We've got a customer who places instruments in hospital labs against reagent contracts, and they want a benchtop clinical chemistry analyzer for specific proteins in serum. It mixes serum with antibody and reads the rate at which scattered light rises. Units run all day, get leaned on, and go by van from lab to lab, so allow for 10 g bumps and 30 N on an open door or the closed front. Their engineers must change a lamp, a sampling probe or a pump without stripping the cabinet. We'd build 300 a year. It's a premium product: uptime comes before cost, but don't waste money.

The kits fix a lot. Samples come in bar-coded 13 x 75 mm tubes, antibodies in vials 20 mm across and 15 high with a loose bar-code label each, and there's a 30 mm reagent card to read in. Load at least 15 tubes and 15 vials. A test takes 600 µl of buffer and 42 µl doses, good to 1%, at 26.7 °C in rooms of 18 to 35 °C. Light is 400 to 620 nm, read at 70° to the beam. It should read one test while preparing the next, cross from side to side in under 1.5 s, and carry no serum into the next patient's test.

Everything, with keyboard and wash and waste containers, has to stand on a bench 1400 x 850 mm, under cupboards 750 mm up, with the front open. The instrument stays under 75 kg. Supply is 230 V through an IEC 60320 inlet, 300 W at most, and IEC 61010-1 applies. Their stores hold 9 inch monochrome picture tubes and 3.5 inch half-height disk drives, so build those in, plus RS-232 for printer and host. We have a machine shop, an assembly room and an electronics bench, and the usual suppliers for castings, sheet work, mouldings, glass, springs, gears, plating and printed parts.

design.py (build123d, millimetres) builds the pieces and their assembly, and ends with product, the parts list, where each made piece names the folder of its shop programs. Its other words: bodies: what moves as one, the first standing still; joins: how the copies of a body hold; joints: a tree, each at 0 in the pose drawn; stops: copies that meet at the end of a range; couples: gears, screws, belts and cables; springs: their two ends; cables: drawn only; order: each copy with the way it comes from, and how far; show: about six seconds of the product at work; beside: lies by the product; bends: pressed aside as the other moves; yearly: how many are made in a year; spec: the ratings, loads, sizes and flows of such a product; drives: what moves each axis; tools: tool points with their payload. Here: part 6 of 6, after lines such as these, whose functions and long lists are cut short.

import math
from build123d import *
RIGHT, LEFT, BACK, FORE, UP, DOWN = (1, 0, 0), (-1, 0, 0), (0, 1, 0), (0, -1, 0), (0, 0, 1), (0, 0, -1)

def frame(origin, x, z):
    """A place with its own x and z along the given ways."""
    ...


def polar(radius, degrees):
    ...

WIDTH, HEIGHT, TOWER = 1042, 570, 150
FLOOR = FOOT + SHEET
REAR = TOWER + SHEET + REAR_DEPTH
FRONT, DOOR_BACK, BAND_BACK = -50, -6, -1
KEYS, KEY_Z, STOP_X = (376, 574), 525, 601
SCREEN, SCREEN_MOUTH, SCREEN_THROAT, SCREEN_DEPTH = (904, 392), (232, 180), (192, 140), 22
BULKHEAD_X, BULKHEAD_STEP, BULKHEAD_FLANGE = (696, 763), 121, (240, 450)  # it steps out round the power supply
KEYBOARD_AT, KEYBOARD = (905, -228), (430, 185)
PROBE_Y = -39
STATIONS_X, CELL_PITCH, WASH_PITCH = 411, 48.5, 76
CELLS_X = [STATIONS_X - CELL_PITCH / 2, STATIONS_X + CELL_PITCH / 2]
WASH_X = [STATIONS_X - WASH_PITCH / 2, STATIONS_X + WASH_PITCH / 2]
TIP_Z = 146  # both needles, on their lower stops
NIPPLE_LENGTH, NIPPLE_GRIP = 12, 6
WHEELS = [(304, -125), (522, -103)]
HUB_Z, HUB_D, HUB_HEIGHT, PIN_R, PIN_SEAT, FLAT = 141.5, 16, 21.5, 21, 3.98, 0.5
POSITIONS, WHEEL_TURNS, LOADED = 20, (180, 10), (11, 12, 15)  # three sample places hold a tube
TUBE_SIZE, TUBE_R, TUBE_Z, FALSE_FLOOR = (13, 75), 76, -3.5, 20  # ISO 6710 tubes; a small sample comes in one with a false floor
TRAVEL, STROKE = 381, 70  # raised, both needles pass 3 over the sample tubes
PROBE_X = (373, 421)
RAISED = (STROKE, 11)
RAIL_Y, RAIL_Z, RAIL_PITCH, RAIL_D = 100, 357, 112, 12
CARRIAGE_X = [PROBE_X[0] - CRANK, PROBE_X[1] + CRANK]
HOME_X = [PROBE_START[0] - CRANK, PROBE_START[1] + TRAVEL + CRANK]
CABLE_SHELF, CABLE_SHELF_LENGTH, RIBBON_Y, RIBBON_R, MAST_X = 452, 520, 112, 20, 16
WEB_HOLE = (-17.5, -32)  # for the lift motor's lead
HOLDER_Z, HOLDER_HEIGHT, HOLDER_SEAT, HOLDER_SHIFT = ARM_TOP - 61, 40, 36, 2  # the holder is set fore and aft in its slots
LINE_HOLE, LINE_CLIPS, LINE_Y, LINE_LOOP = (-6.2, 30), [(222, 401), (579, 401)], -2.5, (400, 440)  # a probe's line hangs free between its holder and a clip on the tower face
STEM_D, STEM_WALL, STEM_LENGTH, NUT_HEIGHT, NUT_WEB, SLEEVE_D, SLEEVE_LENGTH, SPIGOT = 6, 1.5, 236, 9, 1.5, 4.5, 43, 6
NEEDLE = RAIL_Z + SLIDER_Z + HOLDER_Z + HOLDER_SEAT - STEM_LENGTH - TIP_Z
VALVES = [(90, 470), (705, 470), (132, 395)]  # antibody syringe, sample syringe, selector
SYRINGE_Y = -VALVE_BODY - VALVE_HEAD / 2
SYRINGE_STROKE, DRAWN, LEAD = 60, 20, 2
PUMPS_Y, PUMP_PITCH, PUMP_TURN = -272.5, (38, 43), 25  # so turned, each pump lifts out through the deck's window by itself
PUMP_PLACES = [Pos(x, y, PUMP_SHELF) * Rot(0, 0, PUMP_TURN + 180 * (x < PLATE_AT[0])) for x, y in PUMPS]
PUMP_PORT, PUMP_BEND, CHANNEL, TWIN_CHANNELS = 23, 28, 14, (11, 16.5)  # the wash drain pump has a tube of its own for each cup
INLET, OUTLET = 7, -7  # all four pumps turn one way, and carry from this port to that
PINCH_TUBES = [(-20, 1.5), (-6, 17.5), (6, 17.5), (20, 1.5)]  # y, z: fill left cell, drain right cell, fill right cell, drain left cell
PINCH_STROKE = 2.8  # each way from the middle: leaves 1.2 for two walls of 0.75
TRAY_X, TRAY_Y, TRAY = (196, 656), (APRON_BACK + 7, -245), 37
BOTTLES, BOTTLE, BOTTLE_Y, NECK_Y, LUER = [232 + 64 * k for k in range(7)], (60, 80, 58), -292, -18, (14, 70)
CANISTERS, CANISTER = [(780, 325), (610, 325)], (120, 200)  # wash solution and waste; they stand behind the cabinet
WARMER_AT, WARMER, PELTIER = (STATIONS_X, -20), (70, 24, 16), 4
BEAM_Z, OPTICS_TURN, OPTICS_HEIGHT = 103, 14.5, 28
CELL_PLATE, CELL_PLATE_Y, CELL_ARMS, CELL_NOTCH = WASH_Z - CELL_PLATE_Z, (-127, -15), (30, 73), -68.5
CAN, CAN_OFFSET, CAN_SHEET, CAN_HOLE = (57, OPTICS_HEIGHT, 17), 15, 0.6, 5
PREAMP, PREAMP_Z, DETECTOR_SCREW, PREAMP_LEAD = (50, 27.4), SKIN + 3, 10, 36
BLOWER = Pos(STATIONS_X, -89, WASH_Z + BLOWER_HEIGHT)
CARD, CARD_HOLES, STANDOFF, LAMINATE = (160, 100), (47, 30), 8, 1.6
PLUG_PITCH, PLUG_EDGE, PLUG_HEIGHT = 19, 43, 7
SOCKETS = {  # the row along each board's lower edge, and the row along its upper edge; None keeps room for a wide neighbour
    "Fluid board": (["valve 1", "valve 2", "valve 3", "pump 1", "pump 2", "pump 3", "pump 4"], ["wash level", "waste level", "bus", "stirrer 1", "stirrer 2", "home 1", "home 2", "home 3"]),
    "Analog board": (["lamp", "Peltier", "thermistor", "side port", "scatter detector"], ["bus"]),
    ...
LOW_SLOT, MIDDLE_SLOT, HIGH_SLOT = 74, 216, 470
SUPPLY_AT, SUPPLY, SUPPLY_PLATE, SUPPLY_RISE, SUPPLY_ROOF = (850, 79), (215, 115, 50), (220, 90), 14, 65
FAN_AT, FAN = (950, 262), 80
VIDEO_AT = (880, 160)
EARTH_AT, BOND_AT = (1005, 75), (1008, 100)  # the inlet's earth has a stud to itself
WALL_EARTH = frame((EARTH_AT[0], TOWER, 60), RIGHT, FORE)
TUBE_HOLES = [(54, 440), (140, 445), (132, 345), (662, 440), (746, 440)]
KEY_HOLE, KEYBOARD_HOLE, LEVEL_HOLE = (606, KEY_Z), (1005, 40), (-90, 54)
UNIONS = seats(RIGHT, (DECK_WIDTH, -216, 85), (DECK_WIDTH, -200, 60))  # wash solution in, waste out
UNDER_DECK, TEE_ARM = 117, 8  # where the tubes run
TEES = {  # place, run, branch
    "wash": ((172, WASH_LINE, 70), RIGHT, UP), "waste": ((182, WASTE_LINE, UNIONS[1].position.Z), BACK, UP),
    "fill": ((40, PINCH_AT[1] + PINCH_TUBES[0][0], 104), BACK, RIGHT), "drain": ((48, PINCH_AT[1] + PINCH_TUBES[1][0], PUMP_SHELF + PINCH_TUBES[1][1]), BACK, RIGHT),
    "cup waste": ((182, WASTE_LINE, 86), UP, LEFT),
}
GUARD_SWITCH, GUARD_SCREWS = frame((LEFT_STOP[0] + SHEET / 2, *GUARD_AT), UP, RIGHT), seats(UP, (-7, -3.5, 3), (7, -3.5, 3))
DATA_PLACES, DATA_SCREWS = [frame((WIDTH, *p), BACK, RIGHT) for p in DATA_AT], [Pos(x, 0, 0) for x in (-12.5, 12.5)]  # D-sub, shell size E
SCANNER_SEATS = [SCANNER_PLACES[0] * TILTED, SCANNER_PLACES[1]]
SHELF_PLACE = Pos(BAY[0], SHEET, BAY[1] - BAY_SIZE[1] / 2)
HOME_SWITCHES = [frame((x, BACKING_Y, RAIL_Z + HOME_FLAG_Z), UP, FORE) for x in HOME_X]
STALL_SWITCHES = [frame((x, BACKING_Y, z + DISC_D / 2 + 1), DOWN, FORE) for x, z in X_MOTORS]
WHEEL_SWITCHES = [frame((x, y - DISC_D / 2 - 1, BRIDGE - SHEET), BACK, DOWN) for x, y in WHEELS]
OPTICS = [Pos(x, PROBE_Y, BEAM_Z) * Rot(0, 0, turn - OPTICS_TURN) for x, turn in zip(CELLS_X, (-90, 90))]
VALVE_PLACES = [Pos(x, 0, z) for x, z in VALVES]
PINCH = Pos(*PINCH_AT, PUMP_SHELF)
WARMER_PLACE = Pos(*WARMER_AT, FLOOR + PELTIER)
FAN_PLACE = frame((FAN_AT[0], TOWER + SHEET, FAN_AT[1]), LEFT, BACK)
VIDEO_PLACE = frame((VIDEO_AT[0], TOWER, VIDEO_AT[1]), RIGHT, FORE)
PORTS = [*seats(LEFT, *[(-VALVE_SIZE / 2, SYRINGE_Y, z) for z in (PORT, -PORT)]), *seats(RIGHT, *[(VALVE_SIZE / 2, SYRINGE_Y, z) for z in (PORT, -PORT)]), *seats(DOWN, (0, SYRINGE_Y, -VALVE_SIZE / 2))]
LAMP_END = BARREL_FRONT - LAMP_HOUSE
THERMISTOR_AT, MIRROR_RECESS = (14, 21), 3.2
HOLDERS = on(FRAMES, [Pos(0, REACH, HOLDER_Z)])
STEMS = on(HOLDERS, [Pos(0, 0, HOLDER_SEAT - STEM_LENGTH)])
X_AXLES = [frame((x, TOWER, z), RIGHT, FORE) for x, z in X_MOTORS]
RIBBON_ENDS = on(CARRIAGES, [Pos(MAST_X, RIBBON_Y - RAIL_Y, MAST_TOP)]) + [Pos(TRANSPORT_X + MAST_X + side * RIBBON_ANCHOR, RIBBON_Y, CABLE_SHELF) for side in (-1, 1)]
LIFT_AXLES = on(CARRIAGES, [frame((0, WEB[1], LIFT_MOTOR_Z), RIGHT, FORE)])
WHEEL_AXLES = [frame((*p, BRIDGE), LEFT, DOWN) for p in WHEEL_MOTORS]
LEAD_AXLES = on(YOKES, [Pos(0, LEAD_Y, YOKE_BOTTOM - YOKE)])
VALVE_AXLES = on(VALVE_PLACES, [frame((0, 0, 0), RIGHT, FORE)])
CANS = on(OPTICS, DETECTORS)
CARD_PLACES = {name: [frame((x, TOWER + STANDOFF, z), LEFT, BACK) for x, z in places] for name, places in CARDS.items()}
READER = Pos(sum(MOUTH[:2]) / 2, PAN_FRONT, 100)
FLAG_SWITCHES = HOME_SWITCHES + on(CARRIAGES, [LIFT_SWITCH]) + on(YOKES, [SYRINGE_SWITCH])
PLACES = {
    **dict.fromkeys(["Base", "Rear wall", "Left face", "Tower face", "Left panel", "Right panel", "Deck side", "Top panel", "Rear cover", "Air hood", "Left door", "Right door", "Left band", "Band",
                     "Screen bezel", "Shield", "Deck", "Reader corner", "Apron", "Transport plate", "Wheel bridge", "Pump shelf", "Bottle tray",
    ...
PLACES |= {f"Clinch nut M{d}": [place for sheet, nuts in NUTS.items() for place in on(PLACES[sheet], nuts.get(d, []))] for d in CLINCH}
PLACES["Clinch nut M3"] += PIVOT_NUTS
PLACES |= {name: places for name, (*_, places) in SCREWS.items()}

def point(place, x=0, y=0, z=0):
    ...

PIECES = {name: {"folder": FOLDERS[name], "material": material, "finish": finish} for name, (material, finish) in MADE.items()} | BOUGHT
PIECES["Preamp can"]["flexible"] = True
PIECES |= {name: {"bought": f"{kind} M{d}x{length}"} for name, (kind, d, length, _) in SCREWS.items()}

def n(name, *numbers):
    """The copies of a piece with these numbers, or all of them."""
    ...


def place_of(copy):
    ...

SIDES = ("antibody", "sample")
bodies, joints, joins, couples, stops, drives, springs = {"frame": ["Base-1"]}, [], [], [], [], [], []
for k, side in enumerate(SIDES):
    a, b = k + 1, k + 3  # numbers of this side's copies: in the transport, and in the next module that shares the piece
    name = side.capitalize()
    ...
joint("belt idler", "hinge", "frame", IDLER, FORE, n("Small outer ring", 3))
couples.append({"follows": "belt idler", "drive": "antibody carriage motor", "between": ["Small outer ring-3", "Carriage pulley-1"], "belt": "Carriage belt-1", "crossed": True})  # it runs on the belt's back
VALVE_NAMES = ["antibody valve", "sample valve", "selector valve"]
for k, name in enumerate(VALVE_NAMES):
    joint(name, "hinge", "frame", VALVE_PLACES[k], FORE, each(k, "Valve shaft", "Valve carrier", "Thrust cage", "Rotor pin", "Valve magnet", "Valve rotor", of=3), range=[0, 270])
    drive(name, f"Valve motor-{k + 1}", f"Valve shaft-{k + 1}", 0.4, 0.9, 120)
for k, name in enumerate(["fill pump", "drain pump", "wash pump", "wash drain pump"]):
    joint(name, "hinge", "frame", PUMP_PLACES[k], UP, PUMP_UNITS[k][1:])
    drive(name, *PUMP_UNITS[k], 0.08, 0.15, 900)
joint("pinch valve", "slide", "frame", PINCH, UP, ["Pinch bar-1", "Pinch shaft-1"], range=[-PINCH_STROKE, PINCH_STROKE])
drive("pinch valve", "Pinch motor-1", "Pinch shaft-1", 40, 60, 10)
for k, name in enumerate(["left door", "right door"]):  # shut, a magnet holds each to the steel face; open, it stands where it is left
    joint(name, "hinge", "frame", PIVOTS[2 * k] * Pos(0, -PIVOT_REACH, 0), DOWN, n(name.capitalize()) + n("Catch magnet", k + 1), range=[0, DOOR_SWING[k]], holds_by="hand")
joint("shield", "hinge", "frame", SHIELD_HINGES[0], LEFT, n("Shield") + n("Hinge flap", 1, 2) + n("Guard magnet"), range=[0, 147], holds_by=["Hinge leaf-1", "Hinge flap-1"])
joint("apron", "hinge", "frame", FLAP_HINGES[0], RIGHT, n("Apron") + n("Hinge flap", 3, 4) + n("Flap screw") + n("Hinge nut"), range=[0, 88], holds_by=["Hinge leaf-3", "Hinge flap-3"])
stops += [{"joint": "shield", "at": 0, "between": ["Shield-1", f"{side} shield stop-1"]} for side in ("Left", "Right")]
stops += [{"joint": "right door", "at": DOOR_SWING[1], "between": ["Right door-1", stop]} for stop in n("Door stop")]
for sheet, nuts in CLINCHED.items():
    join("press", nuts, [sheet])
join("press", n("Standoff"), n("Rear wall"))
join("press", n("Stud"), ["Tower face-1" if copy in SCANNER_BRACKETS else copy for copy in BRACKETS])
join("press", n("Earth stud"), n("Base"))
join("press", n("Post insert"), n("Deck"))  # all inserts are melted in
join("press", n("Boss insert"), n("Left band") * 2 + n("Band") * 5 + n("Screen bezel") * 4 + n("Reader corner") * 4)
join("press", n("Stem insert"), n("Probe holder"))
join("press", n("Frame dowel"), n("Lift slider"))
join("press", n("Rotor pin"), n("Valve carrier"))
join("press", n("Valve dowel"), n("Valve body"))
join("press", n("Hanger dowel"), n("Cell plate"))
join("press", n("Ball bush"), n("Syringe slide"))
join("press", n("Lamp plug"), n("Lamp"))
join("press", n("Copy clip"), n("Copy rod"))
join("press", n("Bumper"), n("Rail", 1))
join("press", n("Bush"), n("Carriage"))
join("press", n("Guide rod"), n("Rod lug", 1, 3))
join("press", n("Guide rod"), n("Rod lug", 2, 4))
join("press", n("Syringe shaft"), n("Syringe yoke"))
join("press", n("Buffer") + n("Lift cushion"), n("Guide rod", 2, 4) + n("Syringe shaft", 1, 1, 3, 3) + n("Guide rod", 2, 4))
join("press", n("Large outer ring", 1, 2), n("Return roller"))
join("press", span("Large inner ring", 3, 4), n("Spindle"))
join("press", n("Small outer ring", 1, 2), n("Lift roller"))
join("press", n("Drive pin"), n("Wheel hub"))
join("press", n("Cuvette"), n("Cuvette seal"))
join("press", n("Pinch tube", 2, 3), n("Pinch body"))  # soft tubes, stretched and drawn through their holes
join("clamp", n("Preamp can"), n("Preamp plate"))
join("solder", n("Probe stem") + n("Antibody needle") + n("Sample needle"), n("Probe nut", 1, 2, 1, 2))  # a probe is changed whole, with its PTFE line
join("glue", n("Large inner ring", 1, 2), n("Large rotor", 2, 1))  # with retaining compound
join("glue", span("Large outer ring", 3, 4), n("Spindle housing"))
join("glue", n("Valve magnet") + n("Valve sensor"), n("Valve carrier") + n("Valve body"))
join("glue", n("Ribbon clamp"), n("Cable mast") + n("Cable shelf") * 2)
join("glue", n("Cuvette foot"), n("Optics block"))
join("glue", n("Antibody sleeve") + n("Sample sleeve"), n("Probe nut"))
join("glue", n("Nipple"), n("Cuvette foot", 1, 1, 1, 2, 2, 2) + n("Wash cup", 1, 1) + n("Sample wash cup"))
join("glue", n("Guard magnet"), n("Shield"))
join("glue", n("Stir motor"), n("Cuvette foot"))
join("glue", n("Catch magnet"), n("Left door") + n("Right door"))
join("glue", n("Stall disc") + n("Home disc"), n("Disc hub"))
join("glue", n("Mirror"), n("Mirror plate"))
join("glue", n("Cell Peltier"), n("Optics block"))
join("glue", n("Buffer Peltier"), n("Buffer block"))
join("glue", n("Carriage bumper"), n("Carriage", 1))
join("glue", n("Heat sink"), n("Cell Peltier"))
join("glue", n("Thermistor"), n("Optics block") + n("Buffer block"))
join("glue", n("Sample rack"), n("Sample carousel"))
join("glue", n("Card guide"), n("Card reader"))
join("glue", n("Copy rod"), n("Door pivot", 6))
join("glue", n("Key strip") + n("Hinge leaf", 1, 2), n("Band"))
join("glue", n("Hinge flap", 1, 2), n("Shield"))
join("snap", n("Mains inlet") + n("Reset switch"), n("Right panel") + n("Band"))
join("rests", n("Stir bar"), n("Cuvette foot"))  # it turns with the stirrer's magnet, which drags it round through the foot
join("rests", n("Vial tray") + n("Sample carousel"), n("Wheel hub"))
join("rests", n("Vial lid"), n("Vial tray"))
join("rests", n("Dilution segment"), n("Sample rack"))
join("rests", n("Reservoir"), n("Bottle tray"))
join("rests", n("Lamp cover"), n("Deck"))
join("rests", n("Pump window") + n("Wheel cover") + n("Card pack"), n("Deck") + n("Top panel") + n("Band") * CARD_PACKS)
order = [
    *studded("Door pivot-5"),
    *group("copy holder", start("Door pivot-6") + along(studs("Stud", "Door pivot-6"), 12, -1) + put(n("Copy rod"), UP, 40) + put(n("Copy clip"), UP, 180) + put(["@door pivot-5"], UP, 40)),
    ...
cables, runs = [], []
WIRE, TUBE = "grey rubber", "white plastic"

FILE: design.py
PAIR, PHASES, SENSOR = "red rubber, black rubber", "blue rubber, yellow rubber", "red rubber, black rubber, white rubber"  # each of a stepper's phases is a twisted pair
OVER_BRIDGE, LOOM_Y = 78, TOWER + 40


def to(x=None, y=None, z=None, on=None):
    """The next corner of a run: the coordinates that change, and the body that carries it from here on."""
    return x, y, z, on


def lay(d, finish, start, *moves, on="frame"):
    """A run of straights, its corners rounded to 3.2 diameters; several finishes stand for wires side by side, d across in all."""
    path = [(on, Vector(start))]
    for *goal, body in moves:
        there = Vector(*(old if new is None else new for old, new in zip(path[-1][1], goal)))
        if (there - path[-1][1]).length > 0.01:
            path.append((body or path[-1][0], there))
    ways = [b[1] - a[1] for a, b in zip(path, path[1:])]
    through = [(*path[0], ways[0])]
    for k, ((body, corner), a, b) in enumerate(zip(path[1:], ways, ways[1:])):
        cut = min(3.2 * d * math.tan(math.radians(a.get_angle(b) / 2)), a.length * (0.49 if k else 0.95), b.length * (0.49 if k < len(ways) - 2 else 0.95))
        through += [(body, corner - a.normalized() * cut, a), (body, corner + b.normalized() * cut, b)] if cut > 0.1 else [(body, corner, a)]
    through.append((*path[-1], ways[-1]))
    runs.append(through)
    wires = finish.split(", ")
    wire = d if len(wires) == 1 else max(0.8, round(1.1 * d / len(wires), 1))
    for k, colour in enumerate(wires):
        shift = 0.72 * wire * (k - (len(wires) - 1) / 2)
        cables.append({"d": wire, "finish": colour, "through": [[body, [round(v + shift, 2) for v in p], [round(v, 3) for v in w.normalized()]] for body, p, w in through]})


def socket_at(board, label):
    """Where a socket stands on its board."""
    return next(((row.index(label) - (len(row) - 1) / 2) * PLUG_PITCH, side * PLUG_EDGE) for side, row in zip((-1, 1), SOCKETS[board]) if label in row)


def socket_top(board, k, label):
    return point(CARD_PLACES[board][k], *socket_at(board, label), LAMINATE + PLUG_HEIGHT)


def plug(board, k, label, slot=None):
    """The end of a lead: to its slot in the rear wall, if it comes from the tower, and on into its socket."""
    x, y, z = socket_top(board, k, label)
    return [to(x=x, z=slot), to(y=LOOM_Y) if slot else to(), to(z=z), to(y=y)]


def past_bulkhead(gap, slot, label):
    """From the screen's bay to the CPU board: through the rear wall on this side of the bulkhead."""
    return [to(x=BULKHEAD_X[1] + gap, z=slot), to(y=LOOM_Y), *plug("CPU board", 0, label)]


def lane():
    """Side by side, the leads run along the tower's floor."""
    return to(y=58 + 4 * (len(runs) % 16))


def tip(copy, beyond=0):
    return point(place_of(copy), z=(NIPPLE_LENGTH if copy in n("Nipple") else 9) + beyond)


def motor_plug(place, size, length):
    return point(place, y=size / 2 + 5, z=4.5 - length)


def rolling(k, shift, label):
    """Cores of a carriage's flat cable: up its mast, through the clamp, round a loop that rolls on the shelf, and from the fixed clamp to their socket."""
    out, (x, y, high), (anchor, _, low) = (-1, 1)[k], point(RIBBON_ENDS[k], 0, shift, 2.5), point(RIBBON_ENDS[k + 2], 0, shift, 2.5)
    bend, (a, b, c) = (x + HOME_X[k] + MAST_X) / 2 + 15 * out, socket_top("Motor board", k, label)
    return [to(x=x - (18 + shift) * out), to(z=high), to(y=y), to(x=bend),
            *[to(bend + out * u, y, low + RIBBON_R + v, "frame" if v < 0 else None) for u, v in (polar(RIBBON_R, turn) for turn in range(60, -91, -30))],
            to(x=anchor - (20 + shift) * out), to(z=HIGH_SLOT), to(y=LOOM_Y), to(x=a), to(z=c), to(y=b)]


def from_valve(fitting, hole, shift, y):
    """Out of a valve's port, and through a grommet into the tower."""
    x, z = TUBE_HOLES[hole]
    outward = tip(f"Fitting-{fitting}", 5.5)[0] if fitting > 8 else None
    return [tip(f"Fitting-{fitting}"), to(x=outward or x + shift), to(z=z + shift), to(x=x + shift), to(y=y)]


def to_bottle(k, x):
    return [to(z=UNDER_DECK), to(x=x), to(y=BOTTLE_Y + 36 + 3 * k), to(x=BOTTLES[k]), to(y=BOTTLE_Y + 26), to(y=BOTTLE_Y + 8, z=TRAY + LUER[1]), to(y=BOTTLE_Y + NECK_Y + LUER[0])]


def to_probe(k, shift, end):
    """Down through the clip, round a hanging loop that is long enough for the whole travel, up through the holder, and over an arch of R15 into the stem."""
    (x0, z0), (x1, y1, z1), lift = LINE_CLIPS[k], point(HOLDERS[k], LINE_HOLE[0] + shift, LINE_HOLE[1]), f"{SIDES[k]} lift"
    radius, top = (x1 - x0 - shift) / 2, Vector(point(HOLDERS[k], z=HOLDER_HEIGHT + 3))
    middle, chord = (z0 + z1 + math.pi * abs(radius) - LINE_LOOP[k]) / 2, Vector(x1, y1, top.Z) - top
    return [to(x=x0 + shift), to(z=middle),
            *[to(x1 - radius * (1 + u), y1, middle - abs(radius) * v, lift if u < 0 else None) for u, v in (polar(1, turn) for turn in range(20, 181, 20))],
            *[to(*(top + chord * (1 + u) / 2 + Vector(UP) * chord.length * v / 2)) for u, v in (polar(1, turn) for turn in range(0, 181, 30))], to(*end)]


def from_pump(k, port, channel=CHANNEL):
    """Straight out of a pump's port."""
    return [point(PUMP_PLACES[k], PUMP_PORT, port, channel), to(*point(PUMP_PLACES[k], PUMP_BEND, port, channel))]


def pinch_end(k, side):
    return point(PINCH, side * 20, *PINCH_TUBES[k])


def tee_end(name, side):
    """One end of a tee's run, or with side 0 its branch."""
    return point(frame(*TEES[name]), side * TEE_ARM, 0, 0 if side else TEE_ARM)


def to_canister(k, x, side):
    """Along the bench, under the tower, and over into a canister's cap."""
    return [to(x=x), to(z=4), to(y=CANISTERS[k][1]), to(z=CANISTER[1] + 55 - side), to(x=CANISTERS[k][0] + side), to(z=CANISTER[1] + (22 if side else 28))]


# PTFE lines: reservoirs to valves, valves to probes, and through the buffer block to the cuvettes
for bottle_number, (fitting_number, hole, shift, y, x) in enumerate([(10, 2, -2, 30, 250), (12, 2, 2, 34, 254), (9, 1, -2.5, 68, 258), (3, 1, 0, 72, 262)], 1):
    lay(1.6, TUBE, *from_valve(fitting_number, hole, shift, y), *to_bottle(bottle_number, x))
for bottle_number, fitting_number, hole, shift, y, x in ((0, 6, 3, 2, 38, 558), (5, 8, 4, -2, 30, 562), (6, 7, 4, 2, 34, 566)):  # these come down well to the left of the power supply
    lay(1.6, TUBE, *from_valve(fitting_number, hole, shift, y), to(x=645), *to_bottle(bottle_number, x))
lay(1.6, TUBE, tip("Fitting-13"), to(z=VALVES[2][1] - 36), to(y=SYRINGE_Y - 12), to(z=tip("Fitting-4")[2]), to(y=SYRINGE_Y), to(*tip("Fitting-4")))
for k, outlet in enumerate(n("Fitting", 11, 5)):
    lay(1.6, TUBE, tip(outlet), to(*tip(outlet, 5.5)), to(y=LINE_Y), to(z=425), *to_probe(k, -0.5, point(STEMS[k], z=SPIGOT)))
for k in (0, 1):
    inlet, nipple = tip(f"Fitting-{14 + k}"), f"Nipple-{2 + 3 * k}"
    lay(1.6, TUBE, *from_valve(1 + k, 0, 4 * k - 2, 30 + 4 * k), to(z=50), to(x=236 + 4 * k), to(y=inlet[1]), to(z=inlet[2]), to(x=inlet[0]))
    lay(1.6, TUBE, tip(f"Fitting-{16 + k}"), to(x=468 + 4 * k), to(z=54), to(*tip(nipple, 6)[:2]), to(*tip(nipple, 6)), to(*tip(nipple)))  # a silicone sleeve joins it to its nipple

# Silicone lines, 3 x 1.5: fill, drain, wash and waste
for k, nipple in enumerate(n("Nipple", 1, 6, 4, 3)):
    x, y, z = tip(nipple, 14)
    lay(3, TUBE, pinch_end(k, 1), to(x=172 - 4 * k), to(y=y - 22), to(x=270, y=y, z=OVER_BRIDGE - 3), to(x=x - 30), to(x=x, z=z), to(*tip(nipple)))
for pump, port, name, near, far in ((0, OUTLET, "fill", 0, 2), (1, INLET, "drain", 1, 3)):
    x, y, z = tee_end(name, -1)
    lay(3, TUBE, *from_pump(pump, port), to(x=x, z=z), to(y=y))
    lay(3, TUBE, tee_end(name, 1), to(y=pinch_end(far, -1)[1]), to(x=60), to(x=80, z=pinch_end(far, -1)[2]), to(*pinch_end(far, -1)))
    lay(3, TUBE, tee_end(name, 0), to(x=62), to(x=80, z=pinch_end(near, -1)[2]), to(*pinch_end(near, -1)))
lay(3, TUBE, point(UNIONS[0], z=-16), to(x=192), to(192, *tee_end("wash", 1)[1:]), to(*tee_end("wash", 1)))
lay(3, TUBE, *from_pump(0, INLET), to(x=22), to(z=90), to(22, *tee_end("wash", -1)[1:]), to(*tee_end("wash", -1)))
lay(3, TUBE, *from_pump(2, INLET), to(x=tee_end("wash", 0)[0]), to(*tee_end("wash", 0)))
lay(3, TUBE, *from_pump(2, OUTLET), to(x=177), to(y=-270, z=UNDER_DECK), to(y=-178), to(x=WASH_X[0]), to(y=-158), to(y=-135, z=tip("Nipple-8")[2]), to(*tip("Nipple-8")))
lay(3, TUBE, *from_pump(3, INLET, TWIN_CHANNELS[0]), to(x=159), to(y=-8), to(x=280), to(x=320, z=tip("Nipple-7")[2]), to(x=WASH_X[0]), to(*tip("Nipple-7")))
lay(3, TUBE, *from_pump(3, INLET, TWIN_CHANNELS[1]), to(x=WASH_X[1]), to(y=-165), to(y=-135, z=tip("Nipple-9")[2]), to(*tip("Nipple-9")))
lay(3, TUBE, *from_pump(3, OUTLET, TWIN_CHANNELS[0]), to(x=164), to(z=tee_end("cup waste", 0)[2]), to(*tee_end("cup waste", 0)))
lay(3, TUBE, *from_pump(3, OUTLET, TWIN_CHANNELS[1]), to(x=tee_end("cup waste", 1)[0]), to(*tee_end("cup waste", 1)))
lay(3, TUBE, tee_end("cup waste", -1), to(*tee_end("waste", 0)))
lay(3, TUBE, *from_pump(1, OUTLET), to(x=22), to(z=90), to(y=PUMPS_Y + 3, z=tee_end("waste", -1)[2]), to(x=tee_end("waste", -1)[0]), to(*tee_end("waste", -1)))
lay(3, TUBE, tee_end("waste", 1), to(y=UNIONS[1].position.Y), to(*point(UNIONS[1], z=-16)))
for k, (place, label) in enumerate(zip(UNIONS, ("wash level", "waste level"))):
    lay(5, TUBE, point(place, z=13), to(x=706 - 7 * k), to(y=-115), *to_canister(k, 706 - 7 * k, 0))
    x, y, z = socket_top("Fluid board", 0, label)
    lay(2, PAIR, (x, y, z), to(y=LOOM_Y), to(z=LOW_SLOT), to(y=120 + 4 * k), to(z=LEVEL_HOLE[1] + 4 * k - 2), to(x=635), to(y=-20), to(x=657), to(y=LEVEL_HOLE[0]), *to_canister(k, 686 - 5 * k, 14))

# Transport, wheels and syringes
for k, side in enumerate(SIDES):
    carriage, x, out = f"{side} carriage", CARRIAGE_X[k], (-1, 1)[k]
    hole = TUBE_HOLES[1 + 2 * k]
    lay(3, PHASES, motor_plug(X_AXLES[k], 56.4, 45), to(z=445), *plug("Motor board", k, "motor A"))
    lay(1.6, PHASES, motor_plug(LIFT_AXLES[k], 42.3, 34), to(z=RAIL_Z + WEB_HOLE[1]), to(x=x + WEB_HOLE[0]), to(y=74), to(z=445), *rolling(k, 3, "motor B"), on=carriage)
    lay(2, SENSOR, point(FLAG_SWITCHES[2 + k], 5.2 * out, 0, 9), to(x=x + 20 * out), to(z=436), to(y=70), *rolling(k, -3, "flag"), on=carriage)
    lay(1, WIRE, socket_top("Motor board", k, "level"), to(y=LOOM_Y), to(z=HIGH_SLOT + 6), to(y=138), to(z=HEIGHT - 14), to(x=hole[0] + 2.5), to(y=12), to(z=hole[1] - 2.5), to(y=-5),
        to(x=hole[0] - 14 * out, z=428), to(x=hole[0] - 24 * out, y=LINE_Y), *to_probe(k, 0.8, point(STEMS[k], 1.6, 0, STEM_LENGTH)))
    lay(2, SENSOR, point(STALL_SWITCHES[k], -6, 0, 7), to(z=HIGH_SLOT - 6), *plug("Motor board", k, "stall", HIGH_SLOT - 6))
    lay(2, SENSOR, point(HOME_SWITCHES[k], 0, -3.2 * out, 6), to(x=HOME_X[k] + 16 * out), to(z=MIDDLE_SLOT), *plug("Motor board", k, "home", MIDDLE_SLOT))
    lay(3, PHASES, motor_plug(WHEEL_AXLES[k], 56.4, 45), to(y=-50), to(x=(240, 580)[k]), lane(), *plug("Motor board", k, "motor C", MIDDLE_SLOT))
    lay(2, SENSOR, point(WHEEL_SWITCHES[k], -6, 0, 8), to(y=WHEELS[k][1] - 44), to(x=STATIONS_X + 11 * out), to(z=42), lane(), *plug("Motor board", k, "index", MIDDLE_SLOT))
    lay(3, PHASES, motor_plug(LEAD_AXLES[k], 42.3, 34), to(y=100), *plug("Motor board", 2, ("motor A", "motor B")[k], MIDDLE_SLOT - 4))
    lay(2, SENSOR, point(FLAG_SWITCHES[4 + k], 4, -3.2, 8), to(y=90), to(z=MIDDLE_SLOT + 2), *plug("Motor board", 2, ("stall", "flag")[k], MIDDLE_SLOT + 2))

lay(3, PHASES, motor_plug(PLACES["Pinch motor"][0], 35, 28), lane(), to(z=130), *plug("Motor board", 2, "motor C", MIDDLE_SLOT))

# Valves, pumps and stirrers
for k, axle in enumerate(VALVE_AXLES):
    x, z = TUBE_HOLES[(0, 3, 2)[k]]
    lay(3, SENSOR, point(axle, z=-58), to(y=78), to(z=135), *plug("Fluid board", 0, f"valve {k + 1}", LOW_SLOT))
    lay(2, SENSOR, tip(f"Valve sensor-{k + 1}"), to(*tip(f"Valve sensor-{k + 1}", (17, 24, 8)[k])), to(z=z + 2.5), to(x=x - 2.5), to(y=72), to(z=140), *plug("Fluid board", 0, f"home {k + 1}", LOW_SLOT))
for k, pump in enumerate(PUMP_PLACES):
    lay(2, PAIR, point(pump, 5 - 10 * (k % 2), 0, -44), to(z=36), lane(), *plug("Fluid board", 0, f"pump {k + 1}", LOW_SLOT))
for k, motor in enumerate(PLACES["Stir motor"]):
    lay(1.5, PAIR, point(motor, z=-17), to(z=48), lane(), *plug("Fluid board", 0, f"stirrer {k + 1}", LOW_SLOT))

# Optics and buffer block
for k, module in enumerate(OPTICS):
    x, y, _ = point(module, y=LAMP_END - 20)  # the lamp's lead lies in a bight, long enough to bring its plug up through the deck
    lay(1.5, PAIR, point(module, y=LAMP_END - 12), to(x, y), to(z=OVER_BRIDGE + 4), to(y=y - 12), to(x=(285, 545)[k]), lane(), *plug("Analog board", k, "lamp", LOW_SLOT))
    for label, x, y, edge in (("Peltier", 9, 13, (21, 24)), ("thermistor", *THERMISTOR_AT, (18, 28))):
        height = OPTICS_HEIGHT / 2 + 1.5
        lay(1.5, PAIR, point(module, x, y, height), to(*point(module, *edge, height)), to(z=OVER_BRIDGE), lane(), *plug("Analog board", k, label, LOW_SLOT))
    for can, label in zip(CANS[2 * k:], ("side port", "scatter detector")):
        lay(2.5, WIRE, point(can, PREAMP_LEAD, 0, PREAMP_Z + LAMINATE), to(*point(can, PREAMP_LEAD, 0, CAN[2] + 10)), to(z=OVER_BRIDGE), lane(), *plug("Analog board", k, label, LOW_SLOT))
for can in CANS:
    for x in (-1.8, 1.8):
        lay(0.5, WIRE, point(can, x), to(*point(can, x, 0, PREAMP_Z)))
lay(1.5, PAIR, point(WARMER_PLACE, -10, -6, -PELTIER / 2), to(x=352), to(y=-38), to(z=40), lane(), *plug("Analog board", 2, "Peltier", LOW_SLOT))
lay(1.5, PAIR, point(BLOWER, 0, -19, -4), to(y=CELL_PLATE_Y[0] - 6), to(z=OVER_BRIDGE + 4), lane(), *plug("Analog board", 2, "lamp", LOW_SLOT))
lay(1.5, PAIR, tip("Thermistor-3"), to(z=50), lane(), *plug("Analog board", 2, "thermistor", LOW_SLOT))

# Readers, keys, disk drive and screen
for k, seat in enumerate(SCANNER_SEATS):
    lay(4, WIRE, point(seat, 0, 44, 18), to(*point(seat, 0, 64 + 10 * k, 18)), to(x=630, z=180), *plug("CPU board", 0, f"scanner {k + 1}", MIDDLE_SLOT))
lay(3, WIRE, point(READER, 18, 18, -30), to(z=42), lane(), to(x=600), *plug("CPU board", 0, "reader", MIDDLE_SLOT))
lay(4, "black rubber", (KEYBOARD_HOLE[0], KEYBOARD_AT[1] + KEYBOARD[1] / 2, 15), to(y=-90), to(y=-40, z=KEYBOARD_HOLE[1]), to(y=35), to(z=MIDDLE_SLOT), *past_bulkhead(27, MIDDLE_SLOT, "keyboard"))
lay(0.5, WIRE, (KEYS[1] - 12, FRONT + 0.8, KEY_Z), to(y=FRONT + 4), to(z=KEY_Z + 22), to(x=KEY_HOLE[0] + 4), to(y=-12), to(z=KEY_Z), to(y=110), *plug("CPU board", 0, "keys", HIGH_SLOT))
lay(2, PAIR, point(place_of("Reset switch-1"), z=-18), to(y=125), to(z=HIGH_SLOT), *past_bulkhead(19.5, HIGH_SLOT, "reset"))
for place, label, x in zip(DATA_PLACES, ("printer", "host"), (783, 792)):
    lay(3, SENSOR, point(place, z=-10), to(x=1010), to(x=980, y=135, z=HIGH_SLOT - 5), to(x=x), to(y=LOOM_Y + 5), to(z=352), *plug("CPU board", 0, label))
lay(1, WIRE, point(SHELF_PLACE, 0, 95, 20), to(y=115), to(z=HIGH_SLOT + 5), *past_bulkhead(14, HIGH_SLOT + 5, "disk"))
lay(2, PAIR, point(SHELF_PLACE, -38, 95, 20), to(y=108), to(z=HIGH_SLOT), *past_bulkhead(7, HIGH_SLOT, "disk power"))
lay(3, WIRE, point(VIDEO_PLACE, -43, 20, 25), *past_bulkhead(20, MIDDLE_SLOT, "screen"))
lay(4, "red rubber", point(VIDEO_PLACE, -30, 35, 35), to(z=260), to(x=SCREEN[0], y=60), to(z=SCREEN[1] - 60))
lay(3, WIRE, point(VIDEO_PLACE, SCREEN[0] - VIDEO_AT[0], 35, 22), to(z=SCREEN[1] - 33))
lay(3, WIRE, point(VIDEO_PLACE, 0, 35, 15), to(z=SCREEN[1] - 46), to(y=REAR - 7), to(x=SCREEN[0], z=SCREEN[1]), to(y=204))

# Mains, supply and bus
for y, colour in ((-8, "brown rubber"), (8, "blue rubber")):
    lay(2.5, colour, point(place_of("Mains inlet-1"), y, 10, -45), to(x=972), to(z=45), to(x=SUPPLY_AT[0] + SUPPLY[0] / 2))
lay(2.5, "green rubber", point(place_of("Mains inlet-1"), 0, -10, -45), to(x=982), to(z=FLOOR + 2.5), to(x=EARTH_AT[0] - 14))
lay(2.5, "green rubber", (BOND_AT[0] - 14, BOND_AT[1], FLOOR + 2.5), to(x=984), to(z=36), to(x=SUPPLY_AT[0] + SUPPLY[0] / 2))
lay(2.5, "green rubber", (BOND_AT[0] + 14, BOND_AT[1], FLOOR + 3.3), to(x=1030), to(z=WALL_EARTH.position.Z), to(y=TOWER - 2.5), to(x=EARTH_AT[0] + 14))
lay(5, "black rubber", (SUPPLY_AT[0] - SUPPLY[0] / 2, SUPPLY_AT[1], 38), to(x=715), to(z=LOW_SLOT), to(y=LOOM_Y), *plug("Power board", 0, "supply"))
lay(3, PAIR, (STOP_X + 3, FRONT + 26, KEY_Z), to(y=-18), to(x=KEY_HOLE[0] + 2, y=-6), to(y=105), to(x=BULKHEAD_X[0] - 10), to(z=LOW_SLOT + 8), to(y=LOOM_Y), *plug("Power board", 0, "stop"))
lay(1.5, PAIR, point(GUARD_SWITCH, 11.5, 3.5, 1.5), to(z=TUBE_HOLES[2][1] - 3), to(y=-3), to(x=TUBE_HOLES[2][0] + 2), to(y=45), to(z=200), to(y=110), to(x=BULKHEAD_X[0] - 20), to(z=LOW_SLOT + 4), to(y=LOOM_Y),
    *plug("Power board", 0, "shield"))
lay(3, WIRE, point(VIDEO_PLACE, 20, -35, 30), to(z=105), to(x=702), to(z=LOW_SLOT - 6), to(y=LOOM_Y), *plug("Power board", 0, "screen"))
lay(2, PAIR, point(FAN_PLACE, 0, -FAN / 2, 12), to(z=205), to(y=LOOM_Y), *plug("Power board", 0, "fan"))
BUS = [("CPU board", 0), ("Analog board", 1), ("Analog board", 2), ("Analog board", 0), ("Motor board", 1), ("Motor board", 2), ("Motor board", 0), ("Fluid board", 0)]
for k, (board, number) in enumerate(BUS):
    x, y, z = socket_top(board, number, "bus")
    lay(4, "black rubber", socket_top("Power board", 0, f"bus {k + 1}"), to(y=LOOM_Y + 6 + 4.2 * (k % 4)), to(z=(160, 220)[k > 3 or k == 0]), to(x=x), to(z=z), to(y=y))


# ---- One test in the left cell. Valve ports, at 0, 90, 180 and 270:
#   antibody valve   buffer, left cell, right cell, selector
#   selector valve   antibody probe, three reservoirs
#   sample valve     diluent, sample probe, two more reservoirs

TUBE_ANGLE = 180 - math.degrees(math.asin((PROBE_Y - WHEELS[1][1]) / TUBE_R))
TUBE_X = WHEELS[1][0] + polar(TUBE_R, TUBE_ANGLE)[0]
BUFFER_DOSE, DOSE, TAKE_UP, PURGE, RINSE = (round(microlitres / 1000 * SYRINGE_STROKE, 1) for microlitres in (600, 42, 15, 200, 600))
CHARGED = DRAWN - PURGE - RINSE  # the sample syringe, with the diluent for its wash


def dip(k, z):
    """The lift's value that brings its needle's tip to this height."""
    return z - TIP_Z - RAISED[k]


RAISE, LOWER = ([dip(k, TIP_Z + height) for k in (0, 1)] for height in (STROKE, 0))
show = [
    {"move": {"sample lift": RAISE[1], "pinch valve": PINCH_STROKE, "fill pump": 360, "antibody syringe": -BUFFER_DOSE - TAKE_UP, "sample syringe": CHARGED}, "seconds": 0.8},
    {"move": {"antibody syringe": -BUFFER_DOSE}, "seconds": 0.1},
    {"move": {"sample carriage": TUBE_X - PROBE_X[1], "sample wheel": TUBE_ANGLE - WHEEL_TURNS[1] - 360 * LOADED[0] / POSITIONS, "antibody carriage": WHEELS[0][0] - PROBE_X[0], "antibody wheel": 90,
              "drain pump": 540, "antibody valve": 90, "sample valve": 90}, "seconds": 0.9},
    {"move": {"sample lift": dip(1, HUB_Z + TUBE_Z + FALSE_FLOOR + 3), "antibody lift": LOWER[0], "antibody syringe": 0}, "seconds": 0.7},
    {"move": {"antibody valve": 270, "sample syringe": CHARGED - DOSE - TAKE_UP}, "seconds": 0.5},
    {"move": {"antibody syringe": -DOSE - TAKE_UP, "sample syringe": CHARGED - DOSE}, "seconds": 0.2},
    {"move": {"antibody syringe": -DOSE, "sample lift": RAISE[1]}, "seconds": 0.4},
    {"move": {"antibody lift": RAISE[0], "sample carriage": CELLS_X[0] - PROBE_X[1]}, "seconds": 0.5},
    {"move": {"sample lift": LOWER[1], "antibody stirrer": 360}, "seconds": 0.4},
    {"move": {"sample syringe": CHARGED}, "seconds": 0.1},  # 19 down in the cuvette's bore, a dose leaves the needle at 2 m/s, which breaks off clean
    {"move": {"sample lift": RAISE[1], "antibody stirrer": 720}, "seconds": 0.4},
    {"move": {"sample carriage": WASH_X[1] - PROBE_X[1], "antibody carriage": CELLS_X[0] - PROBE_X[0], "sample wheel": 0, "antibody wheel": 180}, "seconds": 0.6},
    {"move": {"antibody lift": LOWER[0], "sample lift": LOWER[1]}, "seconds": 0.4},
    {"move": {"antibody syringe": 0}, "seconds": 0.1},
    {"move": {"antibody lift": RAISE[0], "antibody stirrer": 1440, "sample stirrer": 720, "sample syringe": CHARGED + PURGE, "wash drain pump": 360}, "seconds": 0.6},  # the serum's residue goes to waste
    {"move": {"antibody carriage": WASH_X[0] - PROBE_X[0], "selector valve": 90, "pinch valve": -PINCH_STROKE, "sample syringe": DRAWN}, "seconds": 0.6},  # clean diluent rises round the sample needle
    {"move": {"antibody lift": LOWER[0], "wash pump": 360, "wash drain pump": 1080}, "seconds": 0.8},  # the wash pump runs at half the drain's speed
]
FLOWS = [  # through each shear valve, from its middle port to the one that is open at 90
    {"of": "water", "bar": 0.9, "in": point(place * PORTS[4], z=-10), "out": point(place * PORTS[0], z=-10), "open": {name: 90}, "shut": {name: 0}, "bore": 0.6}
    for name, place in zip(VALVE_NAMES, VALVE_PLACES)
]

product = {
    "name": "Rate nephelometer for specific proteins",
    "yearly": 300,
    "pieces": PIECES,
    "bodies": bodies,
    "joins": joins,
    "joints": joints,
    "stops": stops,
    "couples": couples,
    "springs": springs,
    "bends": [[tube, "Pinch bar-1"] for tube in n("Pinch tube")],
    "drives": drives,
    "tools": [{"on": f"{side.capitalize()} needle-1", "at": point(stem, z=-NEEDLE), "payload_kg": 0.001} for side, stem in zip(SIDES, STEMS)],
    "cables": cables,
    "order": order,
    "show": show,
    "beside": ["Keyboard-1", "Key caps-1", *n("Canister")],
    "spec": {"grams": 65000, "volts": 230, "watts": 300, "flows": FLOWS, "hot": dict.fromkeys(n("Buffer Peltier") + n("Cell Peltier"), 27)},
}
